We equip restaurant kitchens and need a floor-standing commercial gas range with two open burners, a griddle and an oven.
It goes to small restaurants that have one 36-inch place free in the cooking line.

1. Volume and cost: 2,000 a year, at a middle price.
2. Open burners: at least 7.5 kW each, on propane at 25 mbar, each under a 40 kg pot.
3. Griddle: at least 500 mm wide and 450 mm deep, with its left and right halves heated separately. Its grease collects in a removable container of at least 4 litres, away from the flames.
4. Oven: takes 457 × 660 mm sheet pans either way round, on two racks at a choice of four heights. A rack with 15 kg on it draws out halfway without tipping. Settings from 150 to 230 °C.
5. Oven door: stays shut by itself, opens flat, and then carries 250 N at its front edge.
6. Safety: if the oven's flame goes out, its gas shuts off by itself. There is no electricity at the range.
7. Place: the body is 914 mm wide, and the neighbours leave 10 mm free on each side. Depth at most 900 mm with the gas connection, height at most 1,650 mm. Cooking surfaces lie 940 mm above the floor, within 10 mm, level with the neighbours.
8. Storage for plates above the cooking surface, at least 200 mm deep, for 200 N.
9. Cooks lean on the front edge with up to 400 N.
10. Gas arrives at the rear right through a 3/4 NPT connection. Burner air can be set from the front, with the range in its place.
11. Cleaning: the range rolls out and locks in place, leaves 100 mm free under the body, and weighs at most 250 kg.
12. The maker is a sheet-metal kitchen-equipment shop. It stocks no aluminised sheet and has no tap for internal taper pipe threads.

---

## What the pan and the line fix

A 660 mm pan that goes in either way sets the oven: the cavity is 670 wide, 675 deep and 356 high. Flat guide posts take 3 mm on each side and leave 664 mm.

The load cases are 400 N on a grate, 300 N on the griddle, 150 N on a drawn rack, 250 N on the open door's edge, 200 N on the shelf and 400 N on the front ledge.

## Sharing 914 mm

| Choice | Taken | Alternative | Why it loses |
|---|---|---|---|
| Top | burners one behind the other, griddle beside them | burners side by side | two 302 mm grates leave 914 − 604 = 310 mm; the griddle needs 500 |
| Oven | 78 mm left of centre, controls in a column at its right | oven in the centre | 121 mm beside the cavity, less 42 for wool and sheet, leaves 79; the safety valve is 86 wide |
| Door | springs on slotted stays | latch without springs | the cook needs a hand for the latch, and the door drops freely |
| Chassis | 430 stainless | galvanised sheet | zinc bears neither oven heat nor food |
| Flame guard | thermocouple and magnetic valve | electronic ignition and sensing | no electricity |

The griddle is 606 mm wide over its splash walls, with a plate 598 × 555 × 20 mm. A heat shield keeps the oven's wool and heat from the control column.

## One inlet, five burners

A 3/4 in pipe runs forward at the right and across the front, with nine tappings underneath. At about 40 kW the propane moves at 0.00042 m³/s ÷ 287 mm² = 1.5 m/s, so the pressure loss is small. The tappings are parallel Rp 1/8, which seal on the fittings' taper threads and need no taper tap.

An open burner's jet is 1.65 mm: 2.14 mm² × 51.3 m/s × 0.84 × 95 MJ/m³ = 8.8 kW, with an assumed discharge coefficient of 0.84. The same sum gives 5.9 kW for each griddle burner (1.35 mm) and 10.4 kW for the oven (1.8 mm).

Each jet draws air through a shutter into a die-cast mixer. With the manifold cover off, the top shutters are set from the front; the oven's is reached behind the kick panel.

## Grease and spills away from fire

The trough drains through a 60 × 40 mm chute into a drawer on the deck. A steel tunnel walls the drawer off from the griddle burners, and the chute ends inside the tunnel's roof. Up to the 3 mm hole in its front, the drawer holds 176 × 420 × 62.5 mm = 4.6 litres. A separate tray lies under the open burners.

## A door that shuts itself and carries a pan

Each spring pulls 0.87 N/mm × 25 mm = 22 N with the door shut. The two act 100 mm above the pivot, so they give about 4 N·m, less what the door's weight takes. They should close the door from about 60°; below that its weight wins, so it stays down as a landing.

At 90° the slots in the stays meet their pins. The edge load gives 250 N × 408 mm = 102 N·m. The stays pull 55 mm from the pivot, so each carries 930 N. That is 20 MPa in the stay's 47 mm² net section. The M6 roots of the pins see more: 930 N × 2.5 mm ÷ 10.7 mm³ = 217 MPa at the stays, and about 860 N × 3.5 mm ÷ 10.7 mm³ = 281 MPa at the door's pivots. A load at one corner can fall almost wholly on one side and double both, to about 430 and 560 MPa. The pivots' ISO 7379 screws are of class 12.9, which bears that; the stays' pins need at least class 8.8, and the model sets no class for them yet.

The range does not tip: 250 N × 512 mm = 128 N·m, against about 570 N·m from its own weight, with the front wheels trailing backwards and the centre of mass taken at mid-depth.

## Racks that stay level

A rack's upturned tails run under the rail above. Drawn 320 mm with 150 N on its front edge, it presses down on the front of its rails with 150 × 659 ÷ 291 = 340 N, and its tails push up with 190 N. Each 8 mm side rod then sees 150 N × 368 mm ÷ 2 ÷ 50 mm³ = 550 MPa, or about 360 MPa if the wires help. S235 yields at 235 MPa, so the rods must become thicker or of stronger steel. Square catches stop the tails. The rear guide posts hook on without lift, so the tails cannot raise the guides.

## Shelf, ledge and grates

- **Shelf:** with 200 N at the front over one bracket, 48 N·m acts on a root 68 × 1.5 mm: 42 MPa. The bracket's flange, screwed 16 mm to the side, bends more and has still to be worked out.
- **Ledge:** 400 N halfway between ribs 862 mm apart gives 86 N·m. The folded section has about 1,200 mm³, so about 72 MPa.
- **Grate:** 400 N on the tip of one finger, 40 mm out, gives about 14 MPa in the iron.

## Pieces, materials and processes

At 2,000 a year, laser cutting and folding need no tools of their own. Only shapes that sheet cannot give, or that repeat within the range, get a pattern, mould or die.

| Pieces | Material | Process | What it asks |
|---|---|---|---|
| Chassis, cavity, body panels, door skin, shelf | 430 stainless, mostly 1 to 3 mm | laser, fold, weld | lapped flanges, one thickness per piece |
| Heat shield, spring cover | galvanised steel, 1 mm | laser; the shield is folded | a place outside the wool |
| Oven bottom, door liner | DC01 steel, 1 mm | laser, fold, enamel | low-carbon steel |
| Tube burners, venturis, gas tubes | 304 tube | saw or bend, drill ports | straights at joints |
| Manifold | S235 pipe | bend, thread, tap | tappings off the bend |
| Racks, guides | S235 wire, bar and 3 mm plate | cut, bend, weld, nickel plate | crossing contacts |
| Griddle | S235, 20 mm plate, 3 to 4 mm walls | plasma and laser, weld, grind, oil | weldable plate |
| Grates, burner rings and heads | cast iron | green sand; rings and heads machined | draft, stock on the seats |
| Mixers, handle ends | A380 | die cast, tap | draft |
| Handle bar | 6063-T6 | saw an extrusion, drill | one hollow section |
| Knobs, dial | phenolic | compression mould | cored from behind |

Valves, thermostat, safety valve, pilots, regulator, casters, door pins, screws, mineral wool and the lighting label are bought.

## Order of assembly

1. Weld the base, cavity, oven front, deck and back into one chassis.
2. Slide in the wool and fit the casters.
3. Fit the oven's jet, pilot, burner, baffle and bottom, then the heat shield and oven tubes.
4. Mount the manifold with its valves, then the oven controls and their tubes. Fit the bulb, guides and racks.
5. Hang the finished door and hook its springs from the open sides. Fit the kick panel and control panel.
6. Fit the top pilots and burners, then sides, ledge, manifold cover, lighting label and knobs.
7. Set down griddle, burner heads and grates. Add riser, shelf, regulator, tray and drawer.

## Check against the brief

| Need | Verdict |
|---|---|
| Volume, middle price | processes suit 2,000 a year; not costed |
| Burners 7.5 kW | met by calculation, 8.8 kW; combustion to be tested |
| 40 kg pot | to be tested; 14 MPa in the grate |
| Griddle 500 × 450, two halves | met, 598 × 555, two valves; flame travel round each burner to be tested |
| Grease 4 litres, away from flames | met, 4.6 litres up to the hole in the drawer's front, in a tunnel |
| Pans, two racks, four heights | met, 664 mm clear, four runners 65 mm apart |
| 15 kg on a half-drawn rack | **open**: stronger side rods needed, then to be tested; the catches depend on the tails sagging little |
| 150 to 230 °C | dial covers 120 to 260 °C; oven to be tested |
| Door shuts itself, opens flat | flat at 90°, met; closing to be tested with friction |
| 250 N on the door | to be tested |
| Oven flame guard, no electricity | met |
| Width | met, 914 mm body, 922 over screw heads |
| Depth 900 | **missed**: 944 with the regulator, 872 without |
| Height 1,650 | met, 1,473 |
| Surfaces 940 ± 10 | met, grates 940, griddle 934 |
| Shelf 200 mm deep, 200 N | depth met, 242; load to be tested |
| Ledge 400 N | to be tested, twist above all |
| 3/4 NPT at rear right, air set from the front | met |
| Rolls and locks, 100 mm under the body | met, 122 mm under the side skirts |
| 250 kg | estimated 216 kg, to be weighed |
| No aluminised sheet, no internal taper taps | met, stainless cavity, parallel tappings |

The regulator is 72 mm across and the lane for its pipe is 62.5 mm wide, so it stands behind the range. Before release it must move into the control column beside the oven, which is 157 mm wide; with an inlet that ends where the pipe does now, the depth is then 872 mm. The pipe's new route and the regulator's temperature there have to be worked out. The model still has the regulator behind the range.

Other trade-offs:
- Primary air on the open burners could fall to an estimated 51 to 53 %, where 55 % is wanted. A wider mixer throat or more port area has to be worked out, and then needs a burning test.
- The venturis end in only 27 mm of straight tube, so their sockets have 0.5 mm of play.
- Taking the door off, or changing a spring, means removing side panels and so pulling the range out.
- The top burners have standing pilots but no flame guard. If a flame goes out, gas escapes unburnt. The brief asks for a guard on the oven only, and restaurant ranges in North America commonly have none on top. So an etched steel label, 140 × 60 mm, sits on the manifold cover between the burner and griddle knobs and carries the lighting instructions: with a pilot out, shut its burners, air the kitchen, then relight. The label stops no gas, so the hazard stays open: the buyer must say whether the rules where the range is sold allow it. If not, the top valves need thermocouples and magnetic shut-offs.

design.py (build123d, millimetres) builds the pieces and their assembly, and ends with product, the parts list, where each made piece names the folder of its shop programs. Part 1 of 3:

FILE: design.py
"""36-inch restaurant gas range: two open burners, a griddle and an oven, on casters."""
from math import cos, radians, sin, tan

from build123d import *

# x runs from the centre line, y from the face of the oven front, z from the floor.

# ---- Body
HALF, BACK_Y, FRONT_Y = 457, 703, -52
BASE_Z, DECK_Z, TOP_Z, COOK_Z, HEIGHT = 152, 693, 888, 940, 1473
THIN, SHEET, FRAME, HEAVY = 1, 1.5, 2, 3  # sheet thicknesses
INNER, FLOOR_Z, REAR_Y, UNDER_DECK = HALF - THIN, BASE_Z + SHEET, BACK_Y - SHEET, DECK_Z - SHEET
FLANGE, LAP = 24, 15  # flanges for screws and for lap welds
CORE, CLEAR = 3.7, 5.3  # holes for the 4.8 sheet screws
EDGE_X = 444  # the line of screws along each side
WALL_X = (-140, 392, INNER)  # right-hand walls of the top boxes
SIDE_SCREW_Y, SIDE_SCREW_Z = (203, 500), 876
REAR_SCREW_Z = (200, 390, 580)
SKIRT_DROP, SKIRT_END, SKIRT_SCREW_Y, SKIRT_SCREW_Z = 30, 12, (26, BACK_Y - 26), 133  # the sides reach down over the caster rails
LEDGE_Y, LEDGE_DROP, LEDGE_REAR = -122, 35, 8
COVER_Y, COVER_TOP, COVER_SCREW_Z = -58, 903, (706, 890)
LABEL_X, LABEL_Z, LABEL_W, LABEL_H, LABEL_T = -165, 800, 140, 60, 0.5  # between the knobs of burners and griddle
CAP_SCREW_Z = (745, 865)
VENT_X, VENT_Z, VENT_PITCH, LOW_VENT_Z, SIGHT_HOLE = 151, 879, 83, 733, (166, 817)
TRAY_X, TRAY_W, TRAY_H, TRAY_FRONT, TRAY_L = -300, 229, 33, -50, 690
DRAWER_X, DRAWER_W, DRAWER_H, DRAWER_L = 139, 178, 75, 420
DRAWERS = ((TRAY_X, TRAY_W, TRAY_H), (DRAWER_X, DRAWER_W, DRAWER_H))
GUIDE_PLAY, GUIDE_FOOT, SLIDE_Y = 2.5, 12, (COVER_Y + 3, 375)  # guides and tunnel start just outside the cover's notches
TUNNEL_W, TUNNEL_H = DRAWER_W + 2 * (GUIDE_PLAY + THIN), DRAWER_H + 4.5 + THIN

# ---- Riser and shelf
RISER_Y, RISER_D, TRIM_Z = 690, 52, 942
UPRIGHT_Z, UPRIGHT_Y, UPRIGHT_SCREW_Y, UPRIGHT_SCREW_Z = 623, 732, 718, (672, 850)
UPRIGHT_T = 2.5
SHELF_Z, SHELF_D, SHELF_LIP, BRACKET_H, BRACKET_W = 1430, 242, 40, 84, 37
SHELF_SCREW_X, SHELF_SCREW_Z = 441, (1366, 1404)

# ---- Casters
CASTER_X, CASTER_Y, RAIL_W = (-365, 335), (52, BACK_Y - 52), 80
TAB_Y = SKIRT_SCREW_Y[0] - CASTER_Y[0]  # from the middle of a rail
WHEEL_D, WHEEL_W, TRAIL, SWIVEL_Z = 125, 32, 28, 132
CASTER_PLATE_T, CASTER_STEM, NUT_PILOT = 6, 25, 18.8  # M16 stems in DIN 929 weld nuts
CASTER_TURN = (105, 162, -75, -75)

# ---- Oven
OVEN_X, OVEN_W, OVEN_D, OVEN_Z, OVEN_H = -78, 670, 675, 300, 356  # cavity
OVEN_TOP, LEDGE_Z, WOOL, SIDE_WOOL = OVEN_Z + OVEN_H, 285, 25, 40
SHIELD_X, SHIELD_Z, SHIELD_SCREW_Y, SHIELD_SCREW_Z = OVEN_X + OVEN_W / 2 + THIN + SIDE_WOOL, 180, (120, 600), (240, 560)
HATCH_Y, HATCH_Z, HATCH_L, HATCH_H, HATCH_LAP = 405, 375, 540, 100, 20  # the shield's opening at the door spring
HATCH_SCREWS = [(HATCH_Y + y, HATCH_Z + way * (HATCH_H + HATCH_LAP) / 2) for y in (-195, 195) for way in (-1, 1)]
FLUE_W, FLUE_H, FLUE_Z = 150, 50, 620
SILL_Z, SILL_L = 267, 624  # a flange under the oven's mouth keeps the hot sill straight
LEDGE_W, GAS_SLOT_Y, GAS_WINDOW, BAFFLE_TAB_X = 115, range(-240, 241, 120), (35, 95), 245
GUIDE_Y, STUD_Z, STUD_D, GUIDE_LIFT = (60, 600), 630, 6, 8
POST_W, POST_T, RAIL_REACH, WIRE, CATCH, CATCH_L = 25, 3, 31, 8, 8, 20  # flat posts leave 664 for an 18 x 26 in pan
LEVEL_PITCH = 65
LEVELS = [350 + k * LEVEL_PITCH for k in range(5)]  # four runners, and a keeper over the top one
RACK_W, RACK_D, RACK_ROD, RACK_WIRE, RACK_WIRES = 652, 588, 8, 4, 17
RACK_PITCH = RACK_W / (RACK_WIRES + 1)
HEEL, TAIL_L, TAIL_IN, TAIL_PLAY, RACK_OUT = RACK_D + 12, 59, 46, 2, 320  # the rack's tails run under the rail above
TAIL_H = LEVEL_PITCH - WIRE - RACK_ROD - TAIL_PLAY
BULB_D, BULB_OFF, BULB_Y, BULB_Z, BULB_CLIPS, CAPILLARY_Y = 8, 5, 340, 630, (-45, 45), 230
BULB_X = OVEN_X + OVEN_W / 2 - BULB_OFF

# ---- Door and kick panel; door heights count from the pivot
DOOR_W, DOOR_LOW, DOOR_HIGH, DOOR_FLANGE = 756, -12, 408, 48
PIVOT_Y, PIVOT_Z = -24, 280
DOOR_FACE, DOOR_BACK = FRONT_Y - PIVOT_Y, -PIVOT_Y - SHEET  # the liner stands off the oven front, and shuts on the strike
STRIKE_Z = (OVEN_TOP + 3, PIVOT_Z + DOOR_HIGH)
ARM_X, ARM_T, LUG_T, HINGE_PLAY, BRACKET_TABS, TAB_L = 355, 4, 6, 1.5, (205, 270), 12
LUG_X = ARM_X - HINGE_PLAY - LUG_T / 2
STAY_EYE, STAY_PIN = Vector(0, 0, 100), Vector(0, 44, 95)  # pins on the door and on the frame
STAY_T, STAY_W, STAY_TAIL, STAY_PIN_L, STAY_THREAD, EYE_D = 4, 20, 24, 5, 9, 5
STAY_X, STAY_GAP_Z = ARM_X + ARM_T + STAY_PIN_L / 2, (64, 114)
HINGE_PIN_Y = PIVOT_Y + STAY_PIN.Y - FRAME - THIN  # from the foot of the hinge plate
STAY_SHUT, STAY_OPEN = [(STAY_PIN - STAY_EYE.rotate(Axis.X, a)).length for a in (0, 90)]
ANCHOR_Y, ANCHOR_Z, ANCHOR_W = 660, 385, 30
SPRING_WIRE, SPRING_D, SPRING_COILS, SPRING_FREE = 3, 21, 140, 463  # 0.87 N/mm
WOOL_LINING, GROOVE_Z = 13, (342, 408)  # the wool that stays between spring and cavity
STILE_MID, STILE_L, LINER_SCREW_X = 210, 388, 320
HANDLE_Z, HANDLE_X, HANDLE_OUT, HANDLE_ARM, HANDLE_FOOT = 353, 347, 73, 85, 30
HANDLE_WALL, FOOT_SCREWS, BAR_START, BAR_SCREW = 3.5, ((16, -15), (16, 15)), 58, 70
BAR_H, BAR_T, BAR_WALL = 45, 18, 2
KICK_W, KICK_LOW, KICK_HIGH = 755, 150, 247
KICK_Y, KICK_Z, KICK_LIFT, HORN_Y = -26, 176, 6, -28
PIN_D, PIN_L, PIN_THREAD = 8, 10, 11  # ISO 7379 shoulder screw

# ---- Controls
PANEL_LEFT, CONTROL_X, PLUG_Z, DIAL_Z, BUTTON_Z = 311, 381, 675, 556, 352
PANEL_SCREWS, PANEL_TAB, PANEL_DEPTH = ((335, -26), (415, -26)), (360, 420), 40
KNOB_X, KNOB_Z, KNOB_R, DIAL_R, DIAL_H, CAP_R = (-383, -304, 0, 304), 805, 34, 31, 41, 10
SKIRT_Z, HUB_R, STEM_D, STEM_FLAT, STEM_IN, SET_Z = 8, 13, 8, 2.5, 18, 4.5
KNOB_Y, DIAL_Y = COVER_Y - 2, FRONT_Y - 2

# ---- Gas train
PIPE_D, PIPE_WALL, PIPE_Y, PIPE_Z, PIPE_X, PIPE_END = 26.9, 3.9, -28, 842, 416, 747  # 3/4 in pipe, schedule 80
PIPE_PITCH, REGULATOR_L = 1.814, 86  # 3/4 NPT inlet
TAP_D, TAP_PITCH = 9.7, 0.907  # ISO 7-1: parallel Rp 1/8 tappings seal on the fittings' R 1/8 taper; the shop has no taper tap
PILOT_X = (-343, *[x - 105 for x in KNOB_X[2:]])  # each elbow has room to be screwed in beside its neighbours
TAKEOFF_X, TEST_X, HANGER_X, HANGER_Z = 335, SIGHT_HOLE[0], (-230, 80), 874
TAPPINGS = (*KNOB_X, *PILOT_X, TAKEOFF_X, TEST_X)
CLAMP_Y, CLAMP_R, CLAMP_LEG = 718, PIPE_D / 2 + 3, 25  # M6 U-bolt at the inlet
TUBE, PILOT_TUBE, BURNER_WALL, SOCKET, NUT_HOLE = 10, 5, 1.5, 10, 22
BURNER, THROAT_D = 32, 22  # tube and mixer throat of the open burners and the oven
GRIDDLE_TUBE, GRIDDLE_THROAT_D = 25, 15
PORT_X, PORT_L, THERMOSTAT_H, SAFETY_H, DROP_Y, EAR_Z = 20, 18, 28, 20, 44, 42
CAPILLARY, LEAD = (CONTROL_X, DIAL_Z + 18), (CONTROL_X - 24, BUTTON_Z - 20)
SLIP = SOCKET + 2  # how far a control or tube slides into its union
MOUTH_Y, MOUTH_R, BELL_L, MIXER_L, MIXER_EAR, MIXER_EAR_H = -4, 24, 28, 64, 30, 8
HOOD_D, HOOD_IN, AIR_HUB, AIR_ANGLE, AIR_HOLE = 12, 12, 18, 120, 72  # two air windows of AIR_ANGLE round the orifice hood
TOP_JET, GRIDDLE_JET, OVEN_JET = 1.65, 1.35, 1.8
TAPER_ROOM = 30  # a taper reaches each griddle pilot past the mixer
OVEN_BURNER_Z, HOLDER_Y, MOUTH_GAP, OVEN_BURNER_L, OVEN_PILOT, OVEN_PILOT_Z = 205, 56, 18, 535, (-48, 176), 184
OVEN_MOUTH_Y = HOLDER_Y + SHEET + MOUTH_GAP
OVEN_PORTS_IN = ((DROP_Y, OVEN_BURNER_Z), (OVEN_PILOT[1], OVEN_PILOT_Z))  # where the two tubes enter the burner box
PILOT_SCREW = (-14, -2)
OVEN_PILOT_SCREWS = ((24, -14), (24, 14))
U_R, U_REAR, U_END, REST_Y, END_DROP, OVEN_END_DROP, END_SCREW = 50, 630, 135, 540, 17, 21, 15

# ---- Open top and griddle
TOP_X, BURNER_Y = KNOB_X[1], (170, 490)
GRATE_W, GRATE_L, GRATE_EXTRA, GRATE_RIM, BOWL_R, THROAT_R = 302, 318, 39, 42, 138, 86
RING_Z, RING_R, RING_H, RING_HOLE, INLET_R, RING_EAR, CAP_T = 872, 72, 26, 29, 49, 84, 8
CAP_PORTS, FLAME_PORT, FLASH_Z, GATE_FLAT = ((42, 30), (52, 36), (62, 48)), 2.8, 8.5, RING_R - 0.5
SOCKET_D, SOCKET_TOP = BURNER + 0.5, 9  # the venturi's bore in the ring takes the tube as bent
LADDER_Z = [FLASH_Z + 6 * k for k in range(3)]  # ports that lead the flash up to the head
TOP_PILOT_Y = sum(BURNER_Y) / 2
ARCH_W, ARCH_H, PEEP_X, PEEP_R = 100, 28, 22, 9  # the pilot burns under an arch in each grate, and is lit through the notches
GRIDDLE_X, GRIDDLE_W, GRIDDLE_Z, SPLASH_T = 151, 606, 934, 4
PLATE_T, PLATE_FRONT, PLATE_REAR, TROUGH_FRONT, TROUGH_Z = 20, 110, 665, 10, 894
SPLASH_REAR, SPLASH_STEP, SPLASH_HIGH, SPLASH_LOW = 688, 972, 1022, 956
CHUTE_W, CHUTE_D, CHUTE_Y, CHUTE_Z = 60, 40, 58, 771
GRIDDLE_LUG_X = (WALL_X[1] - FLANGE - 1 - SPLASH_T / 2, WALL_X[1] + 1 + SPLASH_T / 2)  # astride a top wall

# ---- Centre lines of tubes and wires: corner points and bend radius
RISE = RING_Z + SOCKET_TOP - 1 - KNOB_Z
MANIFOLD = [(-415, 0, 0), (PIPE_X, 0, 0), (PIPE_X, PIPE_END - PIPE_Y, 0)], 55
SHORT_VENTURI = [(0, BELL_L, 0), (0, 78, 0), *[(INLET_R, BURNER_Y[0] - MOUTH_Y, z) for z in (0, RISE)]], 1.5 * BURNER
LONG_VENTURI = [(0, BELL_L, 0), (0, 380, 0), *[(TOP_X - INLET_R - KNOB_X[0], BURNER_Y[1] - MOUTH_Y, z) for z in (0, RISE)]], 1.5 * BURNER
GRIDDLE_BURNER = [(0, BELL_L, 0), (0, 82, 0), (U_R, 170, 0), (U_R, U_REAR, 0), (-U_R, U_REAR, 0), (-U_R, U_END, 0)], U_R
FIRST_PORT = 160
GRIDDLE_PORTS = [*[(x, y) for x, first in ((U_R, 200), (-U_R, FIRST_PORT)) for y in range(first, U_REAR - U_R, 10)],
                 *[(U_R * cos(radians(a)), U_REAR - U_R + U_R * sin(radians(a))) for a in range(3, 180, 12)]]
OVEN_PORTS = [*[(y, a) for a in (-45, 45) for y in range(100, OVEN_BURNER_L - 10, 7)], (100, -15), (100, 15)]  # two rows and a cross-over: y, angle
# The unions of thermostat and safety valve stand upright behind the control panel; these are the heights of the tubes' ends
TAKEOFF_SEAT, THERMOSTAT_SEAT, SAFETY_SEAT = KNOB_Z + 8, DIAL_Z - THERMOSTAT_H - PORT_L + SOCKET, BUTTON_Z + SAFETY_H + PORT_L - SOCKET
OUTLET_X = CONTROL_X - PORT_X
# A loop in each tube takes up the tolerances between its unions: the supply's lies over the thermostat, the link's behind the oven front
LOOP, LOOP_H, SUPPLY_LOOP_Z, LINK_LOOP_Z = 100, 60, 610, 420
LOOP_CORNERS = ((0, 0), (LOOP, 0), (LOOP, LOOP_H), (0, LOOP_H))
SUPPLY_TUBE = [(0, 0, 0), *[(x, 0, SUPPLY_LOOP_Z + z - SAFETY_SEAT) for x, z in LOOP_CORNERS], (0, 0, TAKEOFF_SEAT - SAFETY_SEAT)], 20
LINK_TUBE = [(0, 0, 0), *[(0, y, LINK_LOOP_Z + z - SAFETY_SEAT) for y, z in LOOP_CORNERS], (0, 0, THERMOSTAT_SEAT - SAFETY_SEAT)], 20
OVEN_TUBE = [(0, 0, 0), (0, 0, -48), *[(TAKEOFF_X - OUTLET_X, DROP_Y - PIPE_Y, z) for z in (-48, OVEN_BURNER_Z - THERMOSTAT_SEAT)],
             (OVEN_X + 16 - OUTLET_X, DROP_Y - PIPE_Y, OVEN_BURNER_Z - THERMOSTAT_SEAT)], 20
OVEN_PILOT_TUBE = [(0, 0, 0), (0, 0, 37), *[(0, OVEN_PILOT[1] - PIPE_Y, z) for z in (37, OVEN_PILOT_Z - SAFETY_SEAT)],
                   (OVEN_PILOT[0] + 8 - OUTLET_X, OVEN_PILOT[1] - PIPE_Y, OVEN_PILOT_Z - SAFETY_SEAT)], 15
PILOT_SEAT_Y = PIPE_Y + 12
TOP_PILOT_TUBE = [(0, 0, 0), (0, 280, 0), *[(TOP_X - PILOT_X[0], TOP_PILOT_Y - PILOT_SEAT_Y, z) for z in (0, 45)]], 15
PILOT_LEAN, PILOT_RUN = Vector(27, 0, 10), Vector(0, MOUTH_Y + FIRST_PORT - PILOT_SEAT_Y, 0)  # from beside the burner, across its first port
GRIDDLE_PILOT_TUBE = [(0, 0, 0), PILOT_RUN, PILOT_RUN + PILOT_LEAN], 15
RACK_SIDE = [(RACK_W / 2, 0, 0), (RACK_W / 2, HEEL, 0), *[(RACK_W / 2 - x, HEEL + TAIL_L, TAIL_H) for x in (0, TAIL_IN)]]
RACK_FRAME = [*RACK_SIDE[::-1], *[(-x, y, z) for x, y, z in RACK_SIDE]], 16
GUIDE_SPAN = GUIDE_Y[1] - GUIDE_Y[0]
GUIDE_RAIL = [(0, 0, 0), (RAIL_REACH, 0, 0), (RAIL_REACH, GUIDE_SPAN, 0), (0, GUIDE_SPAN, 0)], 1.5 * WIRE

CUT, ADD = Mode.SUBTRACT, Mode.ADD
VIEWS = {"x": (Plane.YZ, Vector(1, 0, 0)), "y": (Plane.XZ, Vector(0, 1, 0)), "z": (Plane.XY, Vector(0, 0, 1))}
HANDS = (-1, 1)


# ======== Features that many pieces share
def view(axis, at):
    """The sketch plane across an axis: y, z across x; x, z across y; x, y across z."""
    plane, way = VIEWS[axis]
    return plane.offset(at * plane.z_dir.dot(way))


def pad(sketch, axis, length, mode=ADD):
    """Extrudes a sketch along an axis."""
    extrude(sketch.sketch, length, dir=VIEWS[axis][1], mode=mode)


def fold(axis, line, t, start, end):
    """Sheet of thickness t on the left of a line, bent with an inside radius of t, from start to end along an axis."""
    points = [Vector(p) for p in line]
    lefts = [Vector(0, 0, 1).cross(b - a).normalized() for a, b in zip(points, points[1:])]
    pairs = list(zip(lefts[:1] + lefts, lefts + lefts[-1:]))
    others = [p + (a + b) * t / (1 + a.dot(b)) for p, (a, b) in zip(points, pairs)]
    with BuildSketch(view(axis, start)) as section:
        with BuildLine():
            Polyline(*points, *others[::-1], close=True)
        make_face()
        for p, q, (a, b) in list(zip(points, others, pairs))[1:-1]:
            outside, inside = (p, q) if a.cross(b).Z > 0 else (q, p)
            fillet(section.vertices().sort_by_distance(outside)[0], 2 * t)
            fillet(section.vertices().sort_by_distance(inside)[0], t)
    pad(section, axis, end - start)


def channel(axis, a, b, at, depth, t, start, end):
    """A U from a to b: the outside of its web lies at `at`, and its legs reach depth, up or down."""
    line = [(a, at + depth), (a, at), (b, at), (b, at + depth)]
    fold(axis, line if depth > 0 else line[::-1], t, start, end)


def plate(axis, outline, start, end, mode=ADD):
    with BuildSketch(view(axis, start)) as face:
        with BuildLine():
            Polyline(*outline, close=True)
        make_face()
    pad(face, axis, end - start, mode)


def block(xs, ys, zs, mode=ADD):
    with Locations(Vector(*[sum(span) / 2 for span in (xs, ys, zs)])):
        Box(*[abs(b - a) for a, b in (xs, ys, zs)], mode=mode)


def rounds(axis, centres, d, start, end, mode=ADD):
    with BuildSketch(view(axis, start)) as circles:
        with Locations(*centres):
            Circle(d / 2)
    pad(circles, axis, end - start, mode)


def holes(axis, centres, d, start, end):
    rounds(axis, centres, d, start, end, CUT)


def slots(axis, centres, length, width, start, end, rotation=0):
    with BuildSketch(view(axis, start)) as cut:
        with Locations(*centres):
            SlotOverall(length, width, rotation)
    pad(cut, axis, end - start, CUT)


def hexagon(axis, centre, flats, start, end):
    with BuildSketch(view(axis, start)) as face:
        with Locations(centre):
            RegularPolygon(flats / 2, 6, major_radius=False)
    pad(face, axis, end - start)


def turned(profile, mode=ADD):
    """Revolves an outline of (radius, z) about z."""
    with BuildSketch(Plane.XZ) as half:
        with BuildLine():
            Polyline(*profile, close=True)
        make_face()
    revolve(half.sketch, Axis.Z, mode=mode)


def centre_line(corners, radius):
    """Straights and arcs through the corner points."""
    points = [Vector(p) for p in corners]
    edges, here = [], points[0]
    for a, b, c in zip(points, points[1:], points[2:]):
        into, out = (b - a).normalized(), (c - b).normalized()
        setback = radius * tan(radians(into.get_angle(out)) / 2)
        if (b - into * setback - here).length > 0.01:
            edges.append(Edge.make_line(here, b - into * setback))
        here = b + out * setback
        edges.append(Edge.make_tangent_arc(b - into * setback, into, here))
    return [*edges, Edge.make_line(here, points[-1])]


def bent(route, d, wall=0):
    path = Wire(centre_line(*route))
    with BuildSketch(Plane(route[0][0], z_dir=Vector(route[0][1]) - Vector(route[0][0]))) as section:
        Circle(d / 2)
        if wall:
            Circle(d / 2 - wall, mode=CUT)
    sweep(section.sketch, path)


def pipe(axis, d, wall, length, start=0):
    with BuildSketch(view(axis, start)) as section:
        Circle(d / 2)
        Circle(d / 2 - wall, mode=CUT)
    pad(section, axis, length)


def box_tube(axis, w, h, wall, r, start, end):
    with BuildSketch(view(axis, start)) as section:
        RectangleRounded(w, h, r)
        offset(amount=-wall, mode=CUT)
    pad(section, axis, end - start)


def both(x, others, about=0):
    """Points in pairs, left and right of a centre."""
    return [(about + hand * x, other) for hand in HANDS for other in others]


def over(z0, points):
    """Points whose heights count from z0 instead of the floor."""
    return [(a, z - z0) for a, z in points]


def handed(part, hand):
    """The right-hand piece, or its mirror image for hand -1."""
    return part if hand > 0 else Part(part.mirror(Plane.YZ).solids())


def notch(x, w, h, t):
    """An opening in the lower edge of an upright sheet."""
    block((x - w / 2, x + w / 2), (0, t), (-5, h), CUT)

# ======== Chassis: MIG welded
def make_base():
    with BuildPart() as base:
        block((-INNER + 3, INNER - 3), (0, REAR_Y), (0, SHEET))
        channel("y", -INNER, INNER, 0, FLANGE, SHEET, FLANGE, OVEN_D - 3)
        block((PANEL_LEFT + 8, INNER - 8), (FRONT_Y + 8, 0), (0, SHEET))
        holes("z", [(x, y) for x in CASTER_X for y in CASTER_Y], NUT_PILOT, 0, SHEET)
        holes("z", both(60, range(240, 620, 45), OVEN_X), 32, 0, SHEET)  # combustion air
        holes("z", PANEL_SCREWS, CORE, 0, SHEET)
        holes("z", [(OVEN_PILOT[0] + x, OVEN_PILOT[1] + y) for x, y in OVEN_PILOT_SCREWS], CORE, 0, SHEET)
    return base.part

def make_caster_rail():
    with BuildPart() as rail:
        block((-INNER + 6, INNER - 6), (-RAIL_W / 2, RAIL_W / 2 - 6), (-HEAVY, 0))
        channel("x", -RAIL_W / 2 - 6, RAIL_W / 2, 0, -18, HEAVY, -410, 410)
        channel("y", -INNER, INNER, 0, -SKIRT_DROP, HEAVY, TAB_Y - 14, TAB_Y + 14)  # tabs for the sides
        holes("x", [(TAB_Y, SKIRT_SCREW_Z - BASE_Z)], 5, -INNER, INNER)  # M5
        holes("z", [p for x in CASTER_X for p in both(x, [0])], 17, -HEAVY, 0)
    return rail.part


def make_caster_plate():
    """Spreads a caster's moment across the rail."""
    with BuildPart() as seat:
        block((-45, 45), (-33, 33), (-CASTER_PLATE_T, 0))
        holes("z", [(0, 0)], 17, -CASTER_PLATE_T, 0)
    return seat.part


def make_oven_front():
    with BuildPart() as front:
        channel("z", -INNER, INNER, 0, 20, FRAME, 60, UNDER_DECK - FLOOR_Z)
        block((-INNER + 4, INNER - 4), (0, FRAME), (0, 60))
        with BuildSketch(view("y", 0)) as openings:
            with Locations((0, -FLOOR_Z)):
                with Locations((OVEN_X, OVEN_Z + OVEN_H / 2)):
                    RectangleRounded(OVEN_W, OVEN_H, 2)
                with Locations((OVEN_X, 222)):
                    RectangleRounded(OVEN_W - 30, 100, 6)  # burner box
                with Locations(*both(STAY_X, [PIVOT_Z + sum(STAY_GAP_Z) / 2], OVEN_X)):
                    Rectangle(STAY_T + 4, STAY_GAP_Z[1] - STAY_GAP_Z[0])
                with Locations(*both(LUG_X, BRACKET_TABS, OVEN_X)):
                    Rectangle(LUG_T + 0.2, TAB_L + 0.2)
                with Locations((OVEN_X + KICK_W / 2, 184)):
                    Rectangle(4, 54)  # end of the kick panel
                with Locations((OUTLET_X - 5, 463)):
                    RectangleRounded(30, 130, 8)  # oven tube and pilot tube
                with Locations((CONTROL_X + PORT_X, LINK_LOOP_Z + (LOOP_H - SLIP) / 2)):
                    RectangleRounded(TUBE + 8, LOOP_H + SLIP + TUBE + 8, 8)  # loop of the link tube
                with Locations(*[(x, z + way * SLIP / 2) for (x, z), way in zip((LEAD, CAPILLARY), HANDS)]):
                    SlotCenterToCenter(SLIP, 10, 90)  # the bulb passes, and lead and capillary slide with their controls
                with Locations(*[(CONTROL_X, z + way * EAR_Z) for z in (DIAL_Z, BUTTON_Z) for way in HANDS]):
                    Circle(CORE / 2)
        pad(openings, "y", FRAME, CUT)
        fold("x", over(FLOOR_Z, [(0, OVEN_Z), (0, SILL_Z), (FLANGE, SILL_Z)]), FRAME, OVEN_X - SILL_L / 2, OVEN_X + SILL_L / 2)
        holes("x", [(PIVOT_Y + STAY_PIN.Y, PIVOT_Z + STAY_PIN.Z - FLOOR_Z)], 16, -INNER, INNER)  # a key reaches the stays' pins
    return front.part


def make_door_strike():
    """Stops the door, and seals it along the top of the oven's mouth."""
    with BuildPart() as strike:
        block((-OVEN_W / 2 - 10, OVEN_W / 2 + 10), (-SHEET, 0), (0, STRIKE_Z[1] - STRIKE_Z[0]))
    return strike.part


def make_hinge_plate():
    """An angle behind the oven front; it carries the pin of the stay, and leads its pull down to the door's pivot."""
    with BuildPart() as backing:
        fold("z", [(-21, 0), (0, 0), (0, HINGE_PIN_Y + 11)], ARM_T, -130, 130)
        holes("x", [(HINGE_PIN_Y, 0)], 6, -ARM_T, 0)  # M6
    return backing.part


def make_cavity():
    """A wrap whose flanges lap the base and the oven front."""
    with BuildPart() as cavity:
        side, top, front = OVEN_W / 2 + THIN, OVEN_TOP + THIN - FLOOR_Z, FRAME + 2 * THIN
        fold("y", [(side - LAP, 0), (side, 0), (side, top), (-side, top), (-side, 0), (LAP - side, 0)], THIN, front, OVEN_D + THIN)
        fold("z", [(OVEN_W / 2, 20), (OVEN_W / 2, FRAME), (ARM_X + ARM_T - 2, FRAME)], THIN, 4, top - 4)
        fold("z", [(2 - ARM_X - ARM_T, FRAME), (-OVEN_W / 2, FRAME), (-OVEN_W / 2, 20)], THIN, 4, top - 4)
        fold("x", [(FRAME, top + LAP), (FRAME, top - THIN), (20, top - THIN)], THIN, 4 - side, side - 4)
        holes("x", over(FLOOR_Z, [(y, STUD_Z) for y in GUIDE_Y]), 4.1, -side, side)
        holes("x", over(FLOOR_Z, OVEN_PORTS_IN), NUT_HOLE, 0, side)
        holes("x", over(FLOOR_Z, [(CAPILLARY_Y, BULB_Z)]), 10, 0, side)
        holes("x", over(FLOOR_Z, [(BULB_Y + y, BULB_Z - 12) for y in BULB_CLIPS]), CORE, 0, side)
    return cavity.part


def flue_opening(x, z, start, end):
    block((x - FLUE_W / 2 + 3, x + FLUE_W / 2 - 3), (start, end), (z - FLUE_H / 2 + 3, z + FLUE_H / 2 - 3), CUT)


def make_cavity_back():
    """A pan that laps the wrap from inside."""
    with BuildPart() as back:
        half, top = OVEN_W / 2, OVEN_TOP - FLOOR_Z
        channel("z", -half, half, THIN, -LAP, THIN, 3 * THIN, top - 2 * THIN)
        fold("x", [(THIN, top - 20), (THIN, top), (THIN - LAP, top)], THIN, 2 * THIN - half, half - 2 * THIN)
        fold("x", [(THIN - LAP, 0), (THIN, 0), (THIN, 20)], THIN, -250, 250)
        flue_opening(0, FLUE_Z - FLOOR_Z, 0, THIN)
    return back.part


def make_flue_collar():
    with BuildPart() as collar:
        box_tube("y", FLUE_W, FLUE_H, 2, 4, 0, REAR_Y - OVEN_D - THIN)
    return collar.part


def make_flue():
    with BuildPart() as flue:
        depth = UPRIGHT_Y - 1 - BACK_Y
        fold("z", [(140, THIN), (120, THIN), (120, depth), (-120, depth), (-120, THIN), (-140, THIN)], THIN, 2 * THIN, 400)
        fold("x", [(0, 0), (depth, 0), (depth, 20)], THIN, -118, 118)
    return flue.part


def make_oven_ledge():
    """Carries the oven bottom and the baffle; the hot gas rises through its windows."""
    with BuildPart() as ledge:
        fold("y", [(LEDGE_W, 0), (0, 0), (0, -FLANGE)], SHEET, -320, 320)
        with BuildSketch() as windows, Locations(*[(sum(GAS_WINDOW) / 2, y) for y in GAS_SLOT_Y]):
            RectangleRounded(GAS_WINDOW[1] - GAS_WINDOW[0], 100, 3)
        pad(windows, "z", -SHEET, CUT)
    return ledge.part


def make_deck():
    with BuildPart() as deck:
        block((-INNER, INNER), (0, REAR_Y), (-SHEET, 0))
        block((-INNER + 26, INNER - 26), (COVER_Y + 2, 0), (-SHEET, 0))
        slots("z", [(TAKEOFF_X, PIPE_Y - 20)], 40 + NUT_HOLE, NUT_HOLE, -SHEET, 0, 90)  # the supply tube goes in from the front
        tab = FRONT_Y + PANEL_DEPTH
        block((PANEL_TAB[0] - 1, PANEL_TAB[1] + 1), (tab - THIN - 0.4, tab + 0.4), (-SHEET, 0), CUT)
        holes("z", [(SHIELD_X + 14, y) for y in SHIELD_SCREW_Y], CORE, -SHEET, 0)
    return deck.part


def make_back():
    with BuildPart() as back:
        tab = INNER - UPRIGHT_T
        block((-INNER + THIN, INNER - THIN), (0, SHEET), (0, UPRIGHT_Z - 4 - BASE_Z))
        block((-tab + 3, tab - 3), (0, SHEET), (0, TOP_Z - BASE_Z))
        channel("z", -tab, tab, 0, 25, SHEET, UPRIGHT_Z - BASE_Z, TOP_Z - 2 - BASE_Z)
        flue_opening(OVEN_X, FLUE_Z - BASE_Z, 0, SHEET)
        holes("y", over(BASE_Z, [(PIPE_X, PIPE_Z)]), PIPE_D + 1, 0, SHEET)
        holes("y", over(BASE_Z, both(EDGE_X, REAR_SCREW_Z)), CORE, 0, SHEET)
        holes("y", over(BASE_Z, [(SHIELD_X + 14, z) for z in SHIELD_SCREW_Z]), CLEAR, 0, SHEET)
        holes("x", over(BASE_Z, [(UPRIGHT_SCREW_Y - REAR_Y, z) for z in UPRIGHT_SCREW_Z]), CORE, -tab, tab)
    return back.part


def make_heat_shield():
    """Keeps the oven's wool and heat away from the controls."""
    with BuildPart() as shield:
        top = UNDER_DECK - SHIELD_Z
        fold("z", [(FLANGE, REAR_Y), (0, REAR_Y), (0, FLANGE)], THIN, 0, top - 2 * THIN)
        fold("y", [(FLANGE, top), (0, top), (0, top - 20)], THIN, FLANGE, REAR_Y - 2 * THIN)
        holes("x", over(SHIELD_Z, OVEN_PORTS_IN[:1]), NUT_HOLE, 0, THIN)
        slots("x", [(OVEN_PILOT[1], OVEN_PILOT_Z - 10 - SHIELD_Z)], 20 + NUT_HOLE, NUT_HOLE, 0, THIN, 90)
        holes("x", over(SHIELD_Z, [(CAPILLARY_Y, BULB_Z)]), 10, 0, THIN)
        holes("y", over(SHIELD_Z, [(14, z) for z in SHIELD_SCREW_Z]), CORE, REAR_Y - THIN, REAR_Y)
        holes("z", [(14, y) for y in SHIELD_SCREW_Y], CLEAR, top - THIN, top)
        holes("x", over(SHIELD_Z, [(PIVOT_Y + STAY_PIN.Y, PIVOT_Z + STAY_PIN.Z)]), NUT_HOLE, 0, THIN)  # a notch lets the stay's pin out
        with BuildSketch(Plane.YZ) as hatch, Locations((HATCH_Y, HATCH_Z - SHIELD_Z)):
            RectangleRounded(HATCH_L, HATCH_H, 10)
        pad(hatch, "x", THIN, CUT)
        holes("x", over(SHIELD_Z, HATCH_SCREWS), CORE, 0, THIN)
    return shield.part


def make_spring_cover():
    """Shuts the opening through which the right door spring is hooked on and changed."""
    with BuildPart() as cover:
        with BuildSketch(Plane.YZ):
            RectangleRounded(HATCH_L + 2 * HATCH_LAP, HATCH_H + 2 * HATCH_LAP, 5)
        extrude(amount=THIN)
        holes("x", [(y - HATCH_Y, z - HATCH_Z) for y, z in HATCH_SCREWS], CLEAR, 0, THIN)
    return cover.part


def make_bulkhead():
    with BuildPart() as bulkhead:
        top, knobs = TOP_Z - DECK_Z, KNOB_Z - DECK_Z
        block((-INNER + THIN, INNER - THIN), (0, SHEET), (0, top - 2 * SHEET))
        fold("x", [(SHEET, top - 20), (SHEET, top), (-LAP, top)], SHEET, -INNER + FLANGE + 4, INNER - FLANGE - 4)
        notch(TRAY_X, TRAY_W + 2 * (GUIDE_PLAY + GUIDE_FOOT) + 1, TRAY_H + 4, SHEET)
        notch(DRAWER_X, TUNNEL_W + 1, TUNNEL_H + 0.5, SHEET)
        slots("y", [(sum(KNOB_X[:2]) / 2, knobs)], KNOB_X[1] - KNOB_X[0] + AIR_HOLE, AIR_HOLE, 0, SHEET)  # mixers, and secondary air
        slots("y", [(x - TAPER_ROOM / 2, knobs) for x in KNOB_X[2:]], AIR_HOLE + TAPER_ROOM, AIR_HOLE, 0, SHEET)
        slots("y", [(x, LOW_VENT_Z - DECK_Z) for x in KNOB_X[2:]], 58, 21, 0, SHEET)
        holes("y", [(x, knobs) for x in PILOT_X[1:]], 16, 0, SHEET)
        holes("y", over(DECK_Z, [SIGHT_HOLE]), 38, 0, SHEET)
        slots("y", [(PIPE_X - 8, PIPE_Z - DECK_Z)], 46, PIPE_D + 1, 0, SHEET)
        holes("y", over(DECK_Z, [*both(EDGE_X, CAP_SCREW_Z), *[(x + 16, HANGER_Z) for x in HANGER_X]]), CORE, 0, SHEET)
    return bulkhead.part


def make_top_wall():
    with BuildPart() as wall:
        height, half = TOP_Z - DECK_Z, (REAR_Y - SHEET) / 2
        fold("y", [(FLANGE, height), (0, height), (0, 0), (FLANGE, 0)], SHEET, -half, half)
        holes("x", [(y - BACK_Y / 2, SIDE_SCREW_Z - DECK_Z) for y in SIDE_SCREW_Y], CORE, 0, SHEET)
    return wall.part


def make_drawer_guide():
    with BuildPart() as guide:
        half = (SLIDE_Y[1] - SLIDE_Y[0]) / 2
        fold("y", [(0, 20), (0, 0), (GUIDE_FOOT, 0)], SHEET, -half, half)
    return guide.part


def make_drawer_tunnel():
    """Guides the grease drawer, and walls it off from the griddle's fire box."""
    with BuildPart() as tunnel:
        half, (front, rear) = TUNNEL_W / 2, SLIDE_Y
        channel("y", -half, half, TUNNEL_H, 2 * THIN - TUNNEL_H, THIN, front, rear - 2 * THIN)
        fold("y", [(half - THIN, 20), (half - THIN, 0), (half + GUIDE_FOOT, 0)], THIN, 4, rear - 2 * THIN)
        fold("y", [(-half - GUIDE_FOOT, 0), (THIN - half, 0), (THIN - half, 20)], THIN, 4, rear - 2 * THIN)
        fold("x", [(rear, 0.5), (rear, TUNNEL_H), (rear - 20, TUNNEL_H)], THIN, 2 * THIN - half, half - 2 * THIN)
        with BuildSketch(view("z", TUNNEL_H - THIN)) as drain, Locations((0, CHUTE_Y)):
            RectangleRounded(CHUTE_W + 8, CHUTE_D + 8, 6)
        pad(drain, "z", THIN, CUT)
    return tunnel.part


def make_inlet_bracket():
    with BuildPart() as bracket:
        fold("x", [(25, 0), (0, 0), (0, -30)], HEAVY, -28, 28)
        holes("z", both(CLAMP_R, [CLAMP_Y - BACK_Y]), 6.6, -HEAVY, 0)
    return bracket.part


def make_burner_rest():
    with BuildPart() as rest:
        channel("y", -15, 15, 0, -18, SHEET, SHEET - TOP_PILOT_Y, REAR_Y - TOP_PILOT_Y)
        holes("z", [(0, 0)], 11, -SHEET, 0)
        holes("z", [(0, hand * (BURNER_Y[1] - TOP_PILOT_Y + RING_EAR)) for hand in HANDS], CORE, -SHEET, 0)
    return rest.part


def make_griddle_rest():
    with BuildPart() as rest:
        channel("x", -16, 16, 0, -14, SHEET, WALL_X[0], WALL_X[1] - SHEET)
        holes("z", [(x - U_R, 0) for x in KNOB_X[2:]], CORE, -SHEET, 0)
        holes("z", [(x + PILOT_SCREW[0], PILOT_SCREW[1]) for x in PILOT_X[1:]], CORE, -SHEET, 0)
    return rest.part


def make_burner_holder():
    with BuildPart() as holder:
        rise, rear = OVEN_BURNER_Z - FLOOR_Z, OVEN_MOUTH_Y - HOLDER_Y + OVEN_BURNER_L
        step = rise - OVEN_END_DROP - SHEET
        fold("x", [(0, rise + 18), (0, 0), (rear, 0), (rear, step), (rear + 28, step)], SHEET, -18, 18)
        holes("y", [(0, rise)], 12.5, 0, SHEET)
        holes("z", [(0, rear + END_SCREW)], CORE, step, step + SHEET)
    return holder.part


def make_spring_anchor():
    """Lies on the cavity's back, and reaches round its corner."""
    with BuildPart() as anchor:
        foot = OVEN_D + THIN + HEAVY - ANCHOR_Y
        fold("z", [(HEAVY / 2, 2), (HEAVY / 2, foot), (-110, foot)], HEAVY, -ANCHOR_W / 2, ANCHOR_W / 2)
        rounds("x", [(0, 0)], 12, -HEAVY / 2, HEAVY / 2)
        holes("x", [(0, 0)], EYE_D, -HEAVY / 2, HEAVY / 2)
    return anchor.part


def make_hinge_bracket():
    """Carries the door's pivot above, and the slot and horn of the kick panel below."""
    with BuildPart() as bracket:
        with BuildSketch(Plane.YZ) as outline:
            with Locations((0, -PIVOT_Z)):
                shoulder, neck = KICK_HIGH - THIN - 0.5, KICK_Z + KICK_LIFT + 4
                Polygon((0, neck), (0, PIVOT_Z + 10), (PIVOT_Y, PIVOT_Z + 10), (PIVOT_Y, PIVOT_Z - 10), (-10, PIVOT_Z - 16), (-10, shoulder),
                        (HORN_Y + 4, shoulder), (HORN_Y + 4, KICK_HIGH + 2), (HORN_Y - 4, KICK_HIGH + 2), (HORN_Y - 4, shoulder),
                        (KICK_Y - 11, shoulder), (KICK_Y - 11, KICK_Z), (KICK_Y + 11, KICK_Z), (KICK_Y + 11, neck), align=None)
                with Locations(*[(FRAME / 2, z) for z in BRACKET_TABS]):
                    Rectangle(FRAME, TAB_L)  # they locate it in the oven front
                with Locations((PIVOT_Y, PIVOT_Z)):
                    Circle(10)
                    Circle(3, mode=CUT)  # M6
                with Locations((KICK_Y, KICK_Z)):
                    Circle(11)
                with Locations((KICK_Y, KICK_Z + KICK_LIFT / 2)):
                    SlotOverall(KICK_LIFT + PIN_D + 0.3, PIN_D + 0.6, 90, mode=CUT)
        extrude(amount=LUG_T / 2, both=True)
    return bracket.part


# ======== Stainless body panels
def make_side(hand=1):
    with BuildPart() as side:
        block((-THIN, 0), (THIN, BACK_Y - THIN), (THIN, TOP_Z - BASE_Z))
        fold("z", [(-FLANGE, -THIN), (0, -THIN), (0, 20)], THIN, DECK_Z + 2 - BASE_Z, TOP_Z - BASE_Z)
        fold("z", [(0, BACK_Y - 20), (0, BACK_Y + THIN), (-FLANGE, BACK_Y + THIN)], THIN, THIN, UPRIGHT_Z - 4 - BASE_Z)
        block((-THIN, 0), (SKIRT_END, BACK_Y - SKIRT_END), (2 * THIN - SKIRT_DROP, THIN))
        fold("y", [(-10, -SKIRT_DROP), (0, -SKIRT_DROP), (0, 0)], THIN, SKIRT_SCREW_Y[0] + 18, SKIRT_SCREW_Y[1] - 18)
        holes("x", [(y, SIDE_SCREW_Z - BASE_Z) for y in SIDE_SCREW_Y], CLEAR, -THIN, 0)
        holes("x", [(y, SKIRT_SCREW_Z - BASE_Z) for y in SKIRT_SCREW_Y], 6, -THIN, 0)
        holes("y", [(EDGE_X - HALF, z - BASE_Z) for z in (*CAP_SCREW_Z, *REAR_SCREW_Z)], CLEAR, -THIN, BACK_Y + THIN)
    return handed(side.part, hand)


def make_end_cap(hand=1):
    with BuildPart() as cap:
        x, front = EDGE_X - INNER, COVER_Y + THIN
        fold("z", [(-FLANGE, front), (0, front), (0, -THIN), (-FLANGE, -THIN)], THIN, 0, COOK_Z - THIN - UNDER_DECK)
        holes("y", [(x, z - UNDER_DECK) for z in COVER_SCREW_Z], CORE, front, front + THIN)
        holes("y", [(x, z - UNDER_DECK) for z in CAP_SCREW_Z], 11, front, front + THIN)
        holes("y", [(x, z - UNDER_DECK) for z in CAP_SCREW_Z], CLEAR, -2 * THIN, -THIN)
    return handed(cap.part, hand)


def make_ledge():
    with BuildPart() as ledge:
        fold("x", [(LEDGE_REAR, TOP_Z + 2 - COOK_Z), (LEDGE_REAR, 0), (LEDGE_Y, 0), (LEDGE_Y, -LEDGE_DROP), (LEDGE_Y + 14, -LEDGE_DROP)],
             THIN, -HALF, HALF)
    return ledge.part

def make_ledge_rib():
    with BuildPart() as rib:
        with BuildSketch(Plane.YZ) as outline:
            with Locations((LEDGE_Y + THIN, -THIN)):
                Rectangle(-LEDGE_Y - 2 * THIN, LEDGE_DROP - 3 * THIN, align=(Align.MIN, Align.MAX))
            chamfer(outline.vertices().group_by(Axis.X)[0], 3)
        extrude(amount=FRAME / 2, both=True)
    return rib.part

def make_cover():
    with BuildPart() as cover:
        top = COVER_TOP - DECK_Z
        channel("z", -HALF, HALF, 0, 10, THIN, -SHEET, top - 2 * THIN)
        fold("x", [(12, top), (0, top), (0, top - 12)], THIN, -INNER + FLANGE + 2, INNER - FLANGE - 2)
        for x, w, h in DRAWERS:
            notch(x, w + 4, h + 4, THIN)
        with BuildSketch(view("y", 0)) as openings:
            with Locations((0, -DECK_Z)):
                with Locations((VENT_X, VENT_Z)), GridLocations(VENT_PITCH, 0, 6, 1):
                    SlotOverall(69, 21)
                with Locations(*[(x, KNOB_Z) for x in KNOB_X[2:]]):
                    SlotOverall(120, 50)
                with Locations(*[(x, LOW_VENT_Z) for x in KNOB_X[2:]]):
                    SlotOverall(58, 21)
                with Locations((sum(KNOB_X[:2]) / 2, KNOB_Z)):
                    SlotOverall(KNOB_X[1] - KNOB_X[0] + 38, 38)
                with Locations(SIGHT_HOLE):
                    Circle(19)
                with Locations(*both(EDGE_X, COVER_SCREW_Z)):
                    Circle(CLEAR / 2)
        pad(openings, "y", THIN, CUT)
    return cover.part


INDEX_MARK = (DIAL_Z + DIAL_R + 1, DIAL_Z + DIAL_R + 11)


def make_control_panel(marked=True):
    with BuildPart() as panel:
        left, right, low, high = PANEL_LEFT - CONTROL_X, HALF - CONTROL_X, BASE_Z - THIN - DIAL_Z, UNDER_DECK - DIAL_Z
        channel("z", left, right, 0, 50, THIN, low + 2 * THIN, high - 2 * THIN)
        fold("x", [(PANEL_DEPTH - 2 * THIN, high), (0, high), (0, low), (PANEL_DEPTH, low)], THIN, left + 2 * THIN, right - 2 * THIN)
        fold("x", [(20, high - THIN), (PANEL_DEPTH, high - THIN), (PANEL_DEPTH, high + 5.5)], THIN, *[x - CONTROL_X for x in PANEL_TAB])  # in the deck
        slots("z", [(TAKEOFF_X - CONTROL_X, PIPE_Y - FRONT_Y + 10)], 34, 14, high - THIN, high, 90)  # supply tube
        for d, z in ((19, PLUG_Z), (22, DIAL_Z), (35, BUTTON_Z)):
            holes("y", [(0, z - DIAL_Z)], d, 0, THIN)
        holes("z", [(x - CONTROL_X, y - FRONT_Y) for x, y in PANEL_SCREWS], CLEAR, low, 0)
        if marked:
            block((-0.15, 0.15), (0, 0.3), [z - DIAL_Z for z in INDEX_MARK], CUT)
    return panel.part


def make_kick_panel():
    with BuildPart() as kick:
        half, face, low, high = KICK_W / 2, FRONT_Y - KICK_Y, KICK_LOW - KICK_Z, KICK_HIGH - KICK_Z
        channel("z", -half, half, face, DOOR_FLANGE, THIN, low + 2 * THIN, high - 2 * THIN)
        fold("x", [(15.5, high), (face, high), (face, low), (0, low)], THIN, -half + 2 * THIN, half - 2 * THIN)  # it stops over the horns
        with BuildSketch(view("z", high - THIN)) as catches:
            with Locations(*both(LUG_X, [HORN_Y - KICK_Y])):
                Rectangle(LUG_T + 5, 11)
        pad(catches, "z", THIN, CUT)
    return kick.part


def make_kick_ear():
    with BuildPart() as ear:
        face = FRONT_Y + THIN - KICK_Y
        fold("z", [(0, 10), (0, face), (19, face)], HEAVY, -10, 10)
        holes("x", [(0, 0)], 6, 0, HEAVY)  # M6
    return ear.part


def make_crumb_tray():
    with BuildPart() as tray:
        channel("y", -TRAY_W / 2, TRAY_W / 2, 0, TRAY_H, THIN, 2 * THIN, TRAY_L - 2 * THIN)
        channel("x", 0, TRAY_L, 0, TRAY_H, THIN, -TRAY_W / 2 + 2 * THIN, TRAY_W / 2 - 2 * THIN)
    return tray.part


def make_tray_pull():
    with BuildPart() as pull:
        stop, left = COVER_Y - TRAY_FRONT, -TRAY_W / 2
        fold("x", [(8, THIN), (stop - 12, THIN), (stop - 12, -22)], THIN, left - 20, -left)
        block((left - 20, left), (stop, 8), (0, THIN), CUT)
    return pull.part


def make_grease_drawer():
    with BuildPart() as drawer:
        channel("y", -DRAWER_W / 2, DRAWER_W / 2, 0, DRAWER_H, THIN, 0, DRAWER_L)
    return drawer.part


def make_drawer_end():
    with BuildPart() as end:
        block((-DRAWER_W / 2, DRAWER_W / 2), (0, THIN), (0, DRAWER_H))
    return end.part


def make_drawer_front():
    with BuildPart() as front:
        top = DRAWER_H + 8
        fold("x", [(0, 0), (0, top), (-22, top), (-22, top - 9)], THIN, -DRAWER_W / 2 - 4, DRAWER_W / 2 + 4)
        holes("y", [(0, top - 18)], 3, -THIN, 0)
    return front.part


# ======== Riser and shelf
def make_riser():
    with BuildPart() as riser:
        top = HEIGHT - TOP_Z
        channel("z", -HALF, HALF, 0, RISER_D, THIN, 0, top - 2 * THIN)
        fold("x", [(RISER_D, top), (0, top), (0, top - 20)], THIN, -HALF + 2 * THIN, HALF - 2 * THIN)
        block(WALL_X[:2], (0, THIN), (0, 50), CUT)  # griddle exhaust
        slots("z", [(x, 24) for x in range(-375, 376, 150)], 135, 26, top - THIN, top)  # flue outlets
        holes("y", over(TOP_Z, both(SHELF_SCREW_X, SHELF_SCREW_Z)), CLEAR, 0, THIN)
    return riser.part


def make_shelf_doubler():
    with BuildPart() as doubler:
        block((-13, 13), (0, FRAME), (-BRACKET_H, 0))
        holes("y", [(0, z - SHELF_Z) for z in SHELF_SCREW_Z], CORE, 0, FRAME)
    return doubler.part


def make_riser_trim():
    with BuildPart() as trim:
        fold("x", [(-THIN, 27), (-THIN, 19), (-7, 14), (-7, 0)], THIN, 0, HALF + GRIDDLE_X - GRIDDLE_W / 2 - 2)
    return trim.part


def make_upright(hand=1):
    with BuildPart() as upright:
        fold("z", [(0, BACK_Y + 1 - UPRIGHT_Y), (0, 0), (-FLANGE, 0)], UPRIGHT_T, 0, HEIGHT - 20 - UPRIGHT_Z)
        holes("x", [(UPRIGHT_SCREW_Y - UPRIGHT_Y, z - UPRIGHT_Z) for z in UPRIGHT_SCREW_Z], CLEAR, -UPRIGHT_T, 0)
    return handed(upright.part, hand)


def make_riser_back():
    with BuildPart() as back:
        top = HEIGHT - 3 - TOP_Z
        fold("x", [(9, top), (0, top), (0, 20), (9, 20)], THIN, -INNER + 1, INNER - 1)
    return back.part


def make_shelf():
    """Lifts off; its rear flange drops in behind the brackets."""
    with BuildPart() as shelf:
        between = HALF - BRACKET_W - 1
        fold("x", [(0, -10), (0, 0), (-SHELF_D, 0), (-SHELF_D, 2 * THIN - SHELF_LIP)], THIN, -HALF, HALF)
        fold("x", [(-SHELF_D, -20), (-SHELF_D, -SHELF_LIP), (10 - SHELF_D, -SHELF_LIP)], THIN, -between, between)
        block((-between, between), (-THIN, 0), (-28, -10))
    return shelf.part


def make_shelf_bracket(hand=1):
    with BuildPart() as bracket:
        tip, top, bend = -SHELF_D + THIN + 0.5, -THIN, 2 * SHEET
        plate("x", [(-bend, top - bend), (tip, top - bend), (tip, -SHELF_LIP), (-bend, -BRACKET_H)], -SHEET, 0)
        fold("y", [(0, -20), (0, top), (-FLANGE, top)], SHEET, tip + 2, -bend)
        fold("z", [(0, -bend - 1), (0, 0), (-BRACKET_W, 0)], SHEET, 4 - BRACKET_H, -12)
        holes("y", [(SHELF_SCREW_X - HALF, z - SHELF_Z) for z in SHELF_SCREW_Z], CLEAR, -SHEET, 0)
    return handed(bracket.part, hand)


# ======== Door, about its pivot
HANDLE_SCREWS = [p for x, z in FOOT_SCREWS for p in both(HANDLE_X - x, [HANDLE_Z + z])]
LINER_SCREWS = both(LINER_SCREW_X, (HANDLE_Z, 2 * STILE_MID - HANDLE_Z))
GAP_X = ARM_X - LUG_T - 4  # the lower flanges end inside the hinge brackets


def make_door_skin():
    with BuildPart() as skin:
        half, rim = DOOR_W / 2, DOOR_FACE + DOOR_FLANGE
        channel("z", -half, half, DOOR_FACE, DOOR_FLANGE, THIN, DOOR_LOW + 2 * THIN, DOOR_HIGH - 2 * THIN)
        fold("x", [(rim, DOOR_HIGH), (DOOR_FACE, DOOR_HIGH), (DOOR_FACE, DOOR_HIGH - 20)], THIN, -half + 2 * THIN, half - 2 * THIN)
        fold("x", [(DOOR_FACE, 20), (DOOR_FACE, DOOR_LOW), (rim, DOOR_LOW)], THIN, -GAP_X, GAP_X)
        holes("y", HANDLE_SCREWS, 4.5, DOOR_FACE, DOOR_FACE + THIN)
        holes("x", [(0, 0), (0, STAY_EYE.Z)], 14, -half, half)  # the screws of pivots and stays go in after welding
    return skin.part


def make_door_liner():
    with BuildPart() as liner:
        half, top, rim = DOOR_W / 2 - THIN - 0.5, DOOR_HIGH - THIN - 0.5, DOOR_BACK - 14
        channel("z", -half, half, DOOR_BACK, -14, THIN, 2 * THIN, top - 2 * THIN)
        fold("x", [(DOOR_BACK, top - 20), (DOOR_BACK, top), (rim, top)], THIN, -half + 2 * THIN, half - 2 * THIN)
        fold("x", [(rim, 0), (DOOR_BACK, 0), (DOOR_BACK, 20)], THIN, -GAP_X, GAP_X)
        for hand in HANDS:
            block((hand * GAP_X, hand * (ARM_X + ARM_T + 2)), (rim, DOOR_BACK), (0, 16), CUT)
        slots("y", both(STAY_X, [STAY_EYE.Z - 22]), 80, STAY_T + 4, rim, DOOR_BACK, 90)
        holes("y", LINER_SCREWS, CLEAR, rim, DOOR_BACK)
    return liner.part


def make_door_stile():
    with BuildPart() as stile:
        front, rear = DOOR_FACE + THIN, DOOR_BACK - THIN
        fold("z", [(-45, front), (0, front), (0, rear), (-45, rear)], SHEET, -STILE_L / 2, STILE_L / 2)
        screws = [(x - ARM_X, way * (z - STILE_MID)) for x, z in HANDLE_SCREWS if x > 0 for way in HANDS]
        holes("y", screws, 4.5, front, 0)
        holes("y", screws, 13, 0, rear)
        holes("y", [(x - ARM_X, z - STILE_MID) for x, z in LINER_SCREWS if x > 0], CORE, 0, rear)
        holes("x", [(0, way * (STAY_EYE.Z - STILE_MID)) for way in HANDS], 7, -SHEET, 0)
    return stile.part


def make_hinge_arm():
    """Turns on the pivot, and carries the pin of the stay."""
    with BuildPart() as arm:
        with BuildSketch(Plane.YZ):
            with Locations((0, 80)):
                SlotCenterToCenter(160, 22, 90)
            Circle(PIN_D / 2 + 0.1, mode=CUT)
            with Locations((0, STAY_EYE.Z)):
                Circle(3, mode=CUT)  # M6
        extrude(amount=ARM_T / 2, both=True)
    return arm.part


def make_door_stay():
    """Slides on the frame's pin and stretches the spring; the end of its slot stops the door at 90 degrees."""
    with BuildPart() as stay:
        with BuildSketch(Plane.YZ):
            half, tail, slot = STAY_W / 2, STAY_OPEN + STAY_TAIL, PIN_D + 0.3
            Polygon((0, -half), (STAY_OPEN + 6, -half), (tail, -5.5), (tail, 5.5), (STAY_OPEN + 6, half), (0, half), align=None)
            Circle(half)
            Circle(slot / 2, mode=CUT)
            with Locations((tail, 0)):
                Circle(5.5)
                Circle(EYE_D / 2, mode=CUT)
            front, rear = STAY_SHUT - 8, STAY_OPEN + PIN_D / 2
            with Locations(((front + rear) / 2, 0)):
                SlotOverall(rear - front, slot, mode=CUT)
        extrude(amount=STAY_T / 2, both=True)
    return stay.part


PIVOT, STAY_WAY = Vector(0, PIVOT_Y, PIVOT_Z), (STAY_PIN - STAY_EYE).normalized()
EYES = Vector(0, ANCHOR_Y, ANCHOR_Z), PIVOT + STAY_EYE + STAY_WAY * (STAY_OPEN + STAY_TAIL)
PULL = (EYES[1] - EYES[0]).normalized()
HOOKS = EYES[0] + PULL * 0.8, EYES[1] - PULL * 0.8  # each hook bears on the near side of its eye
SPRING_L = (HOOKS[1] - HOOKS[0]).length
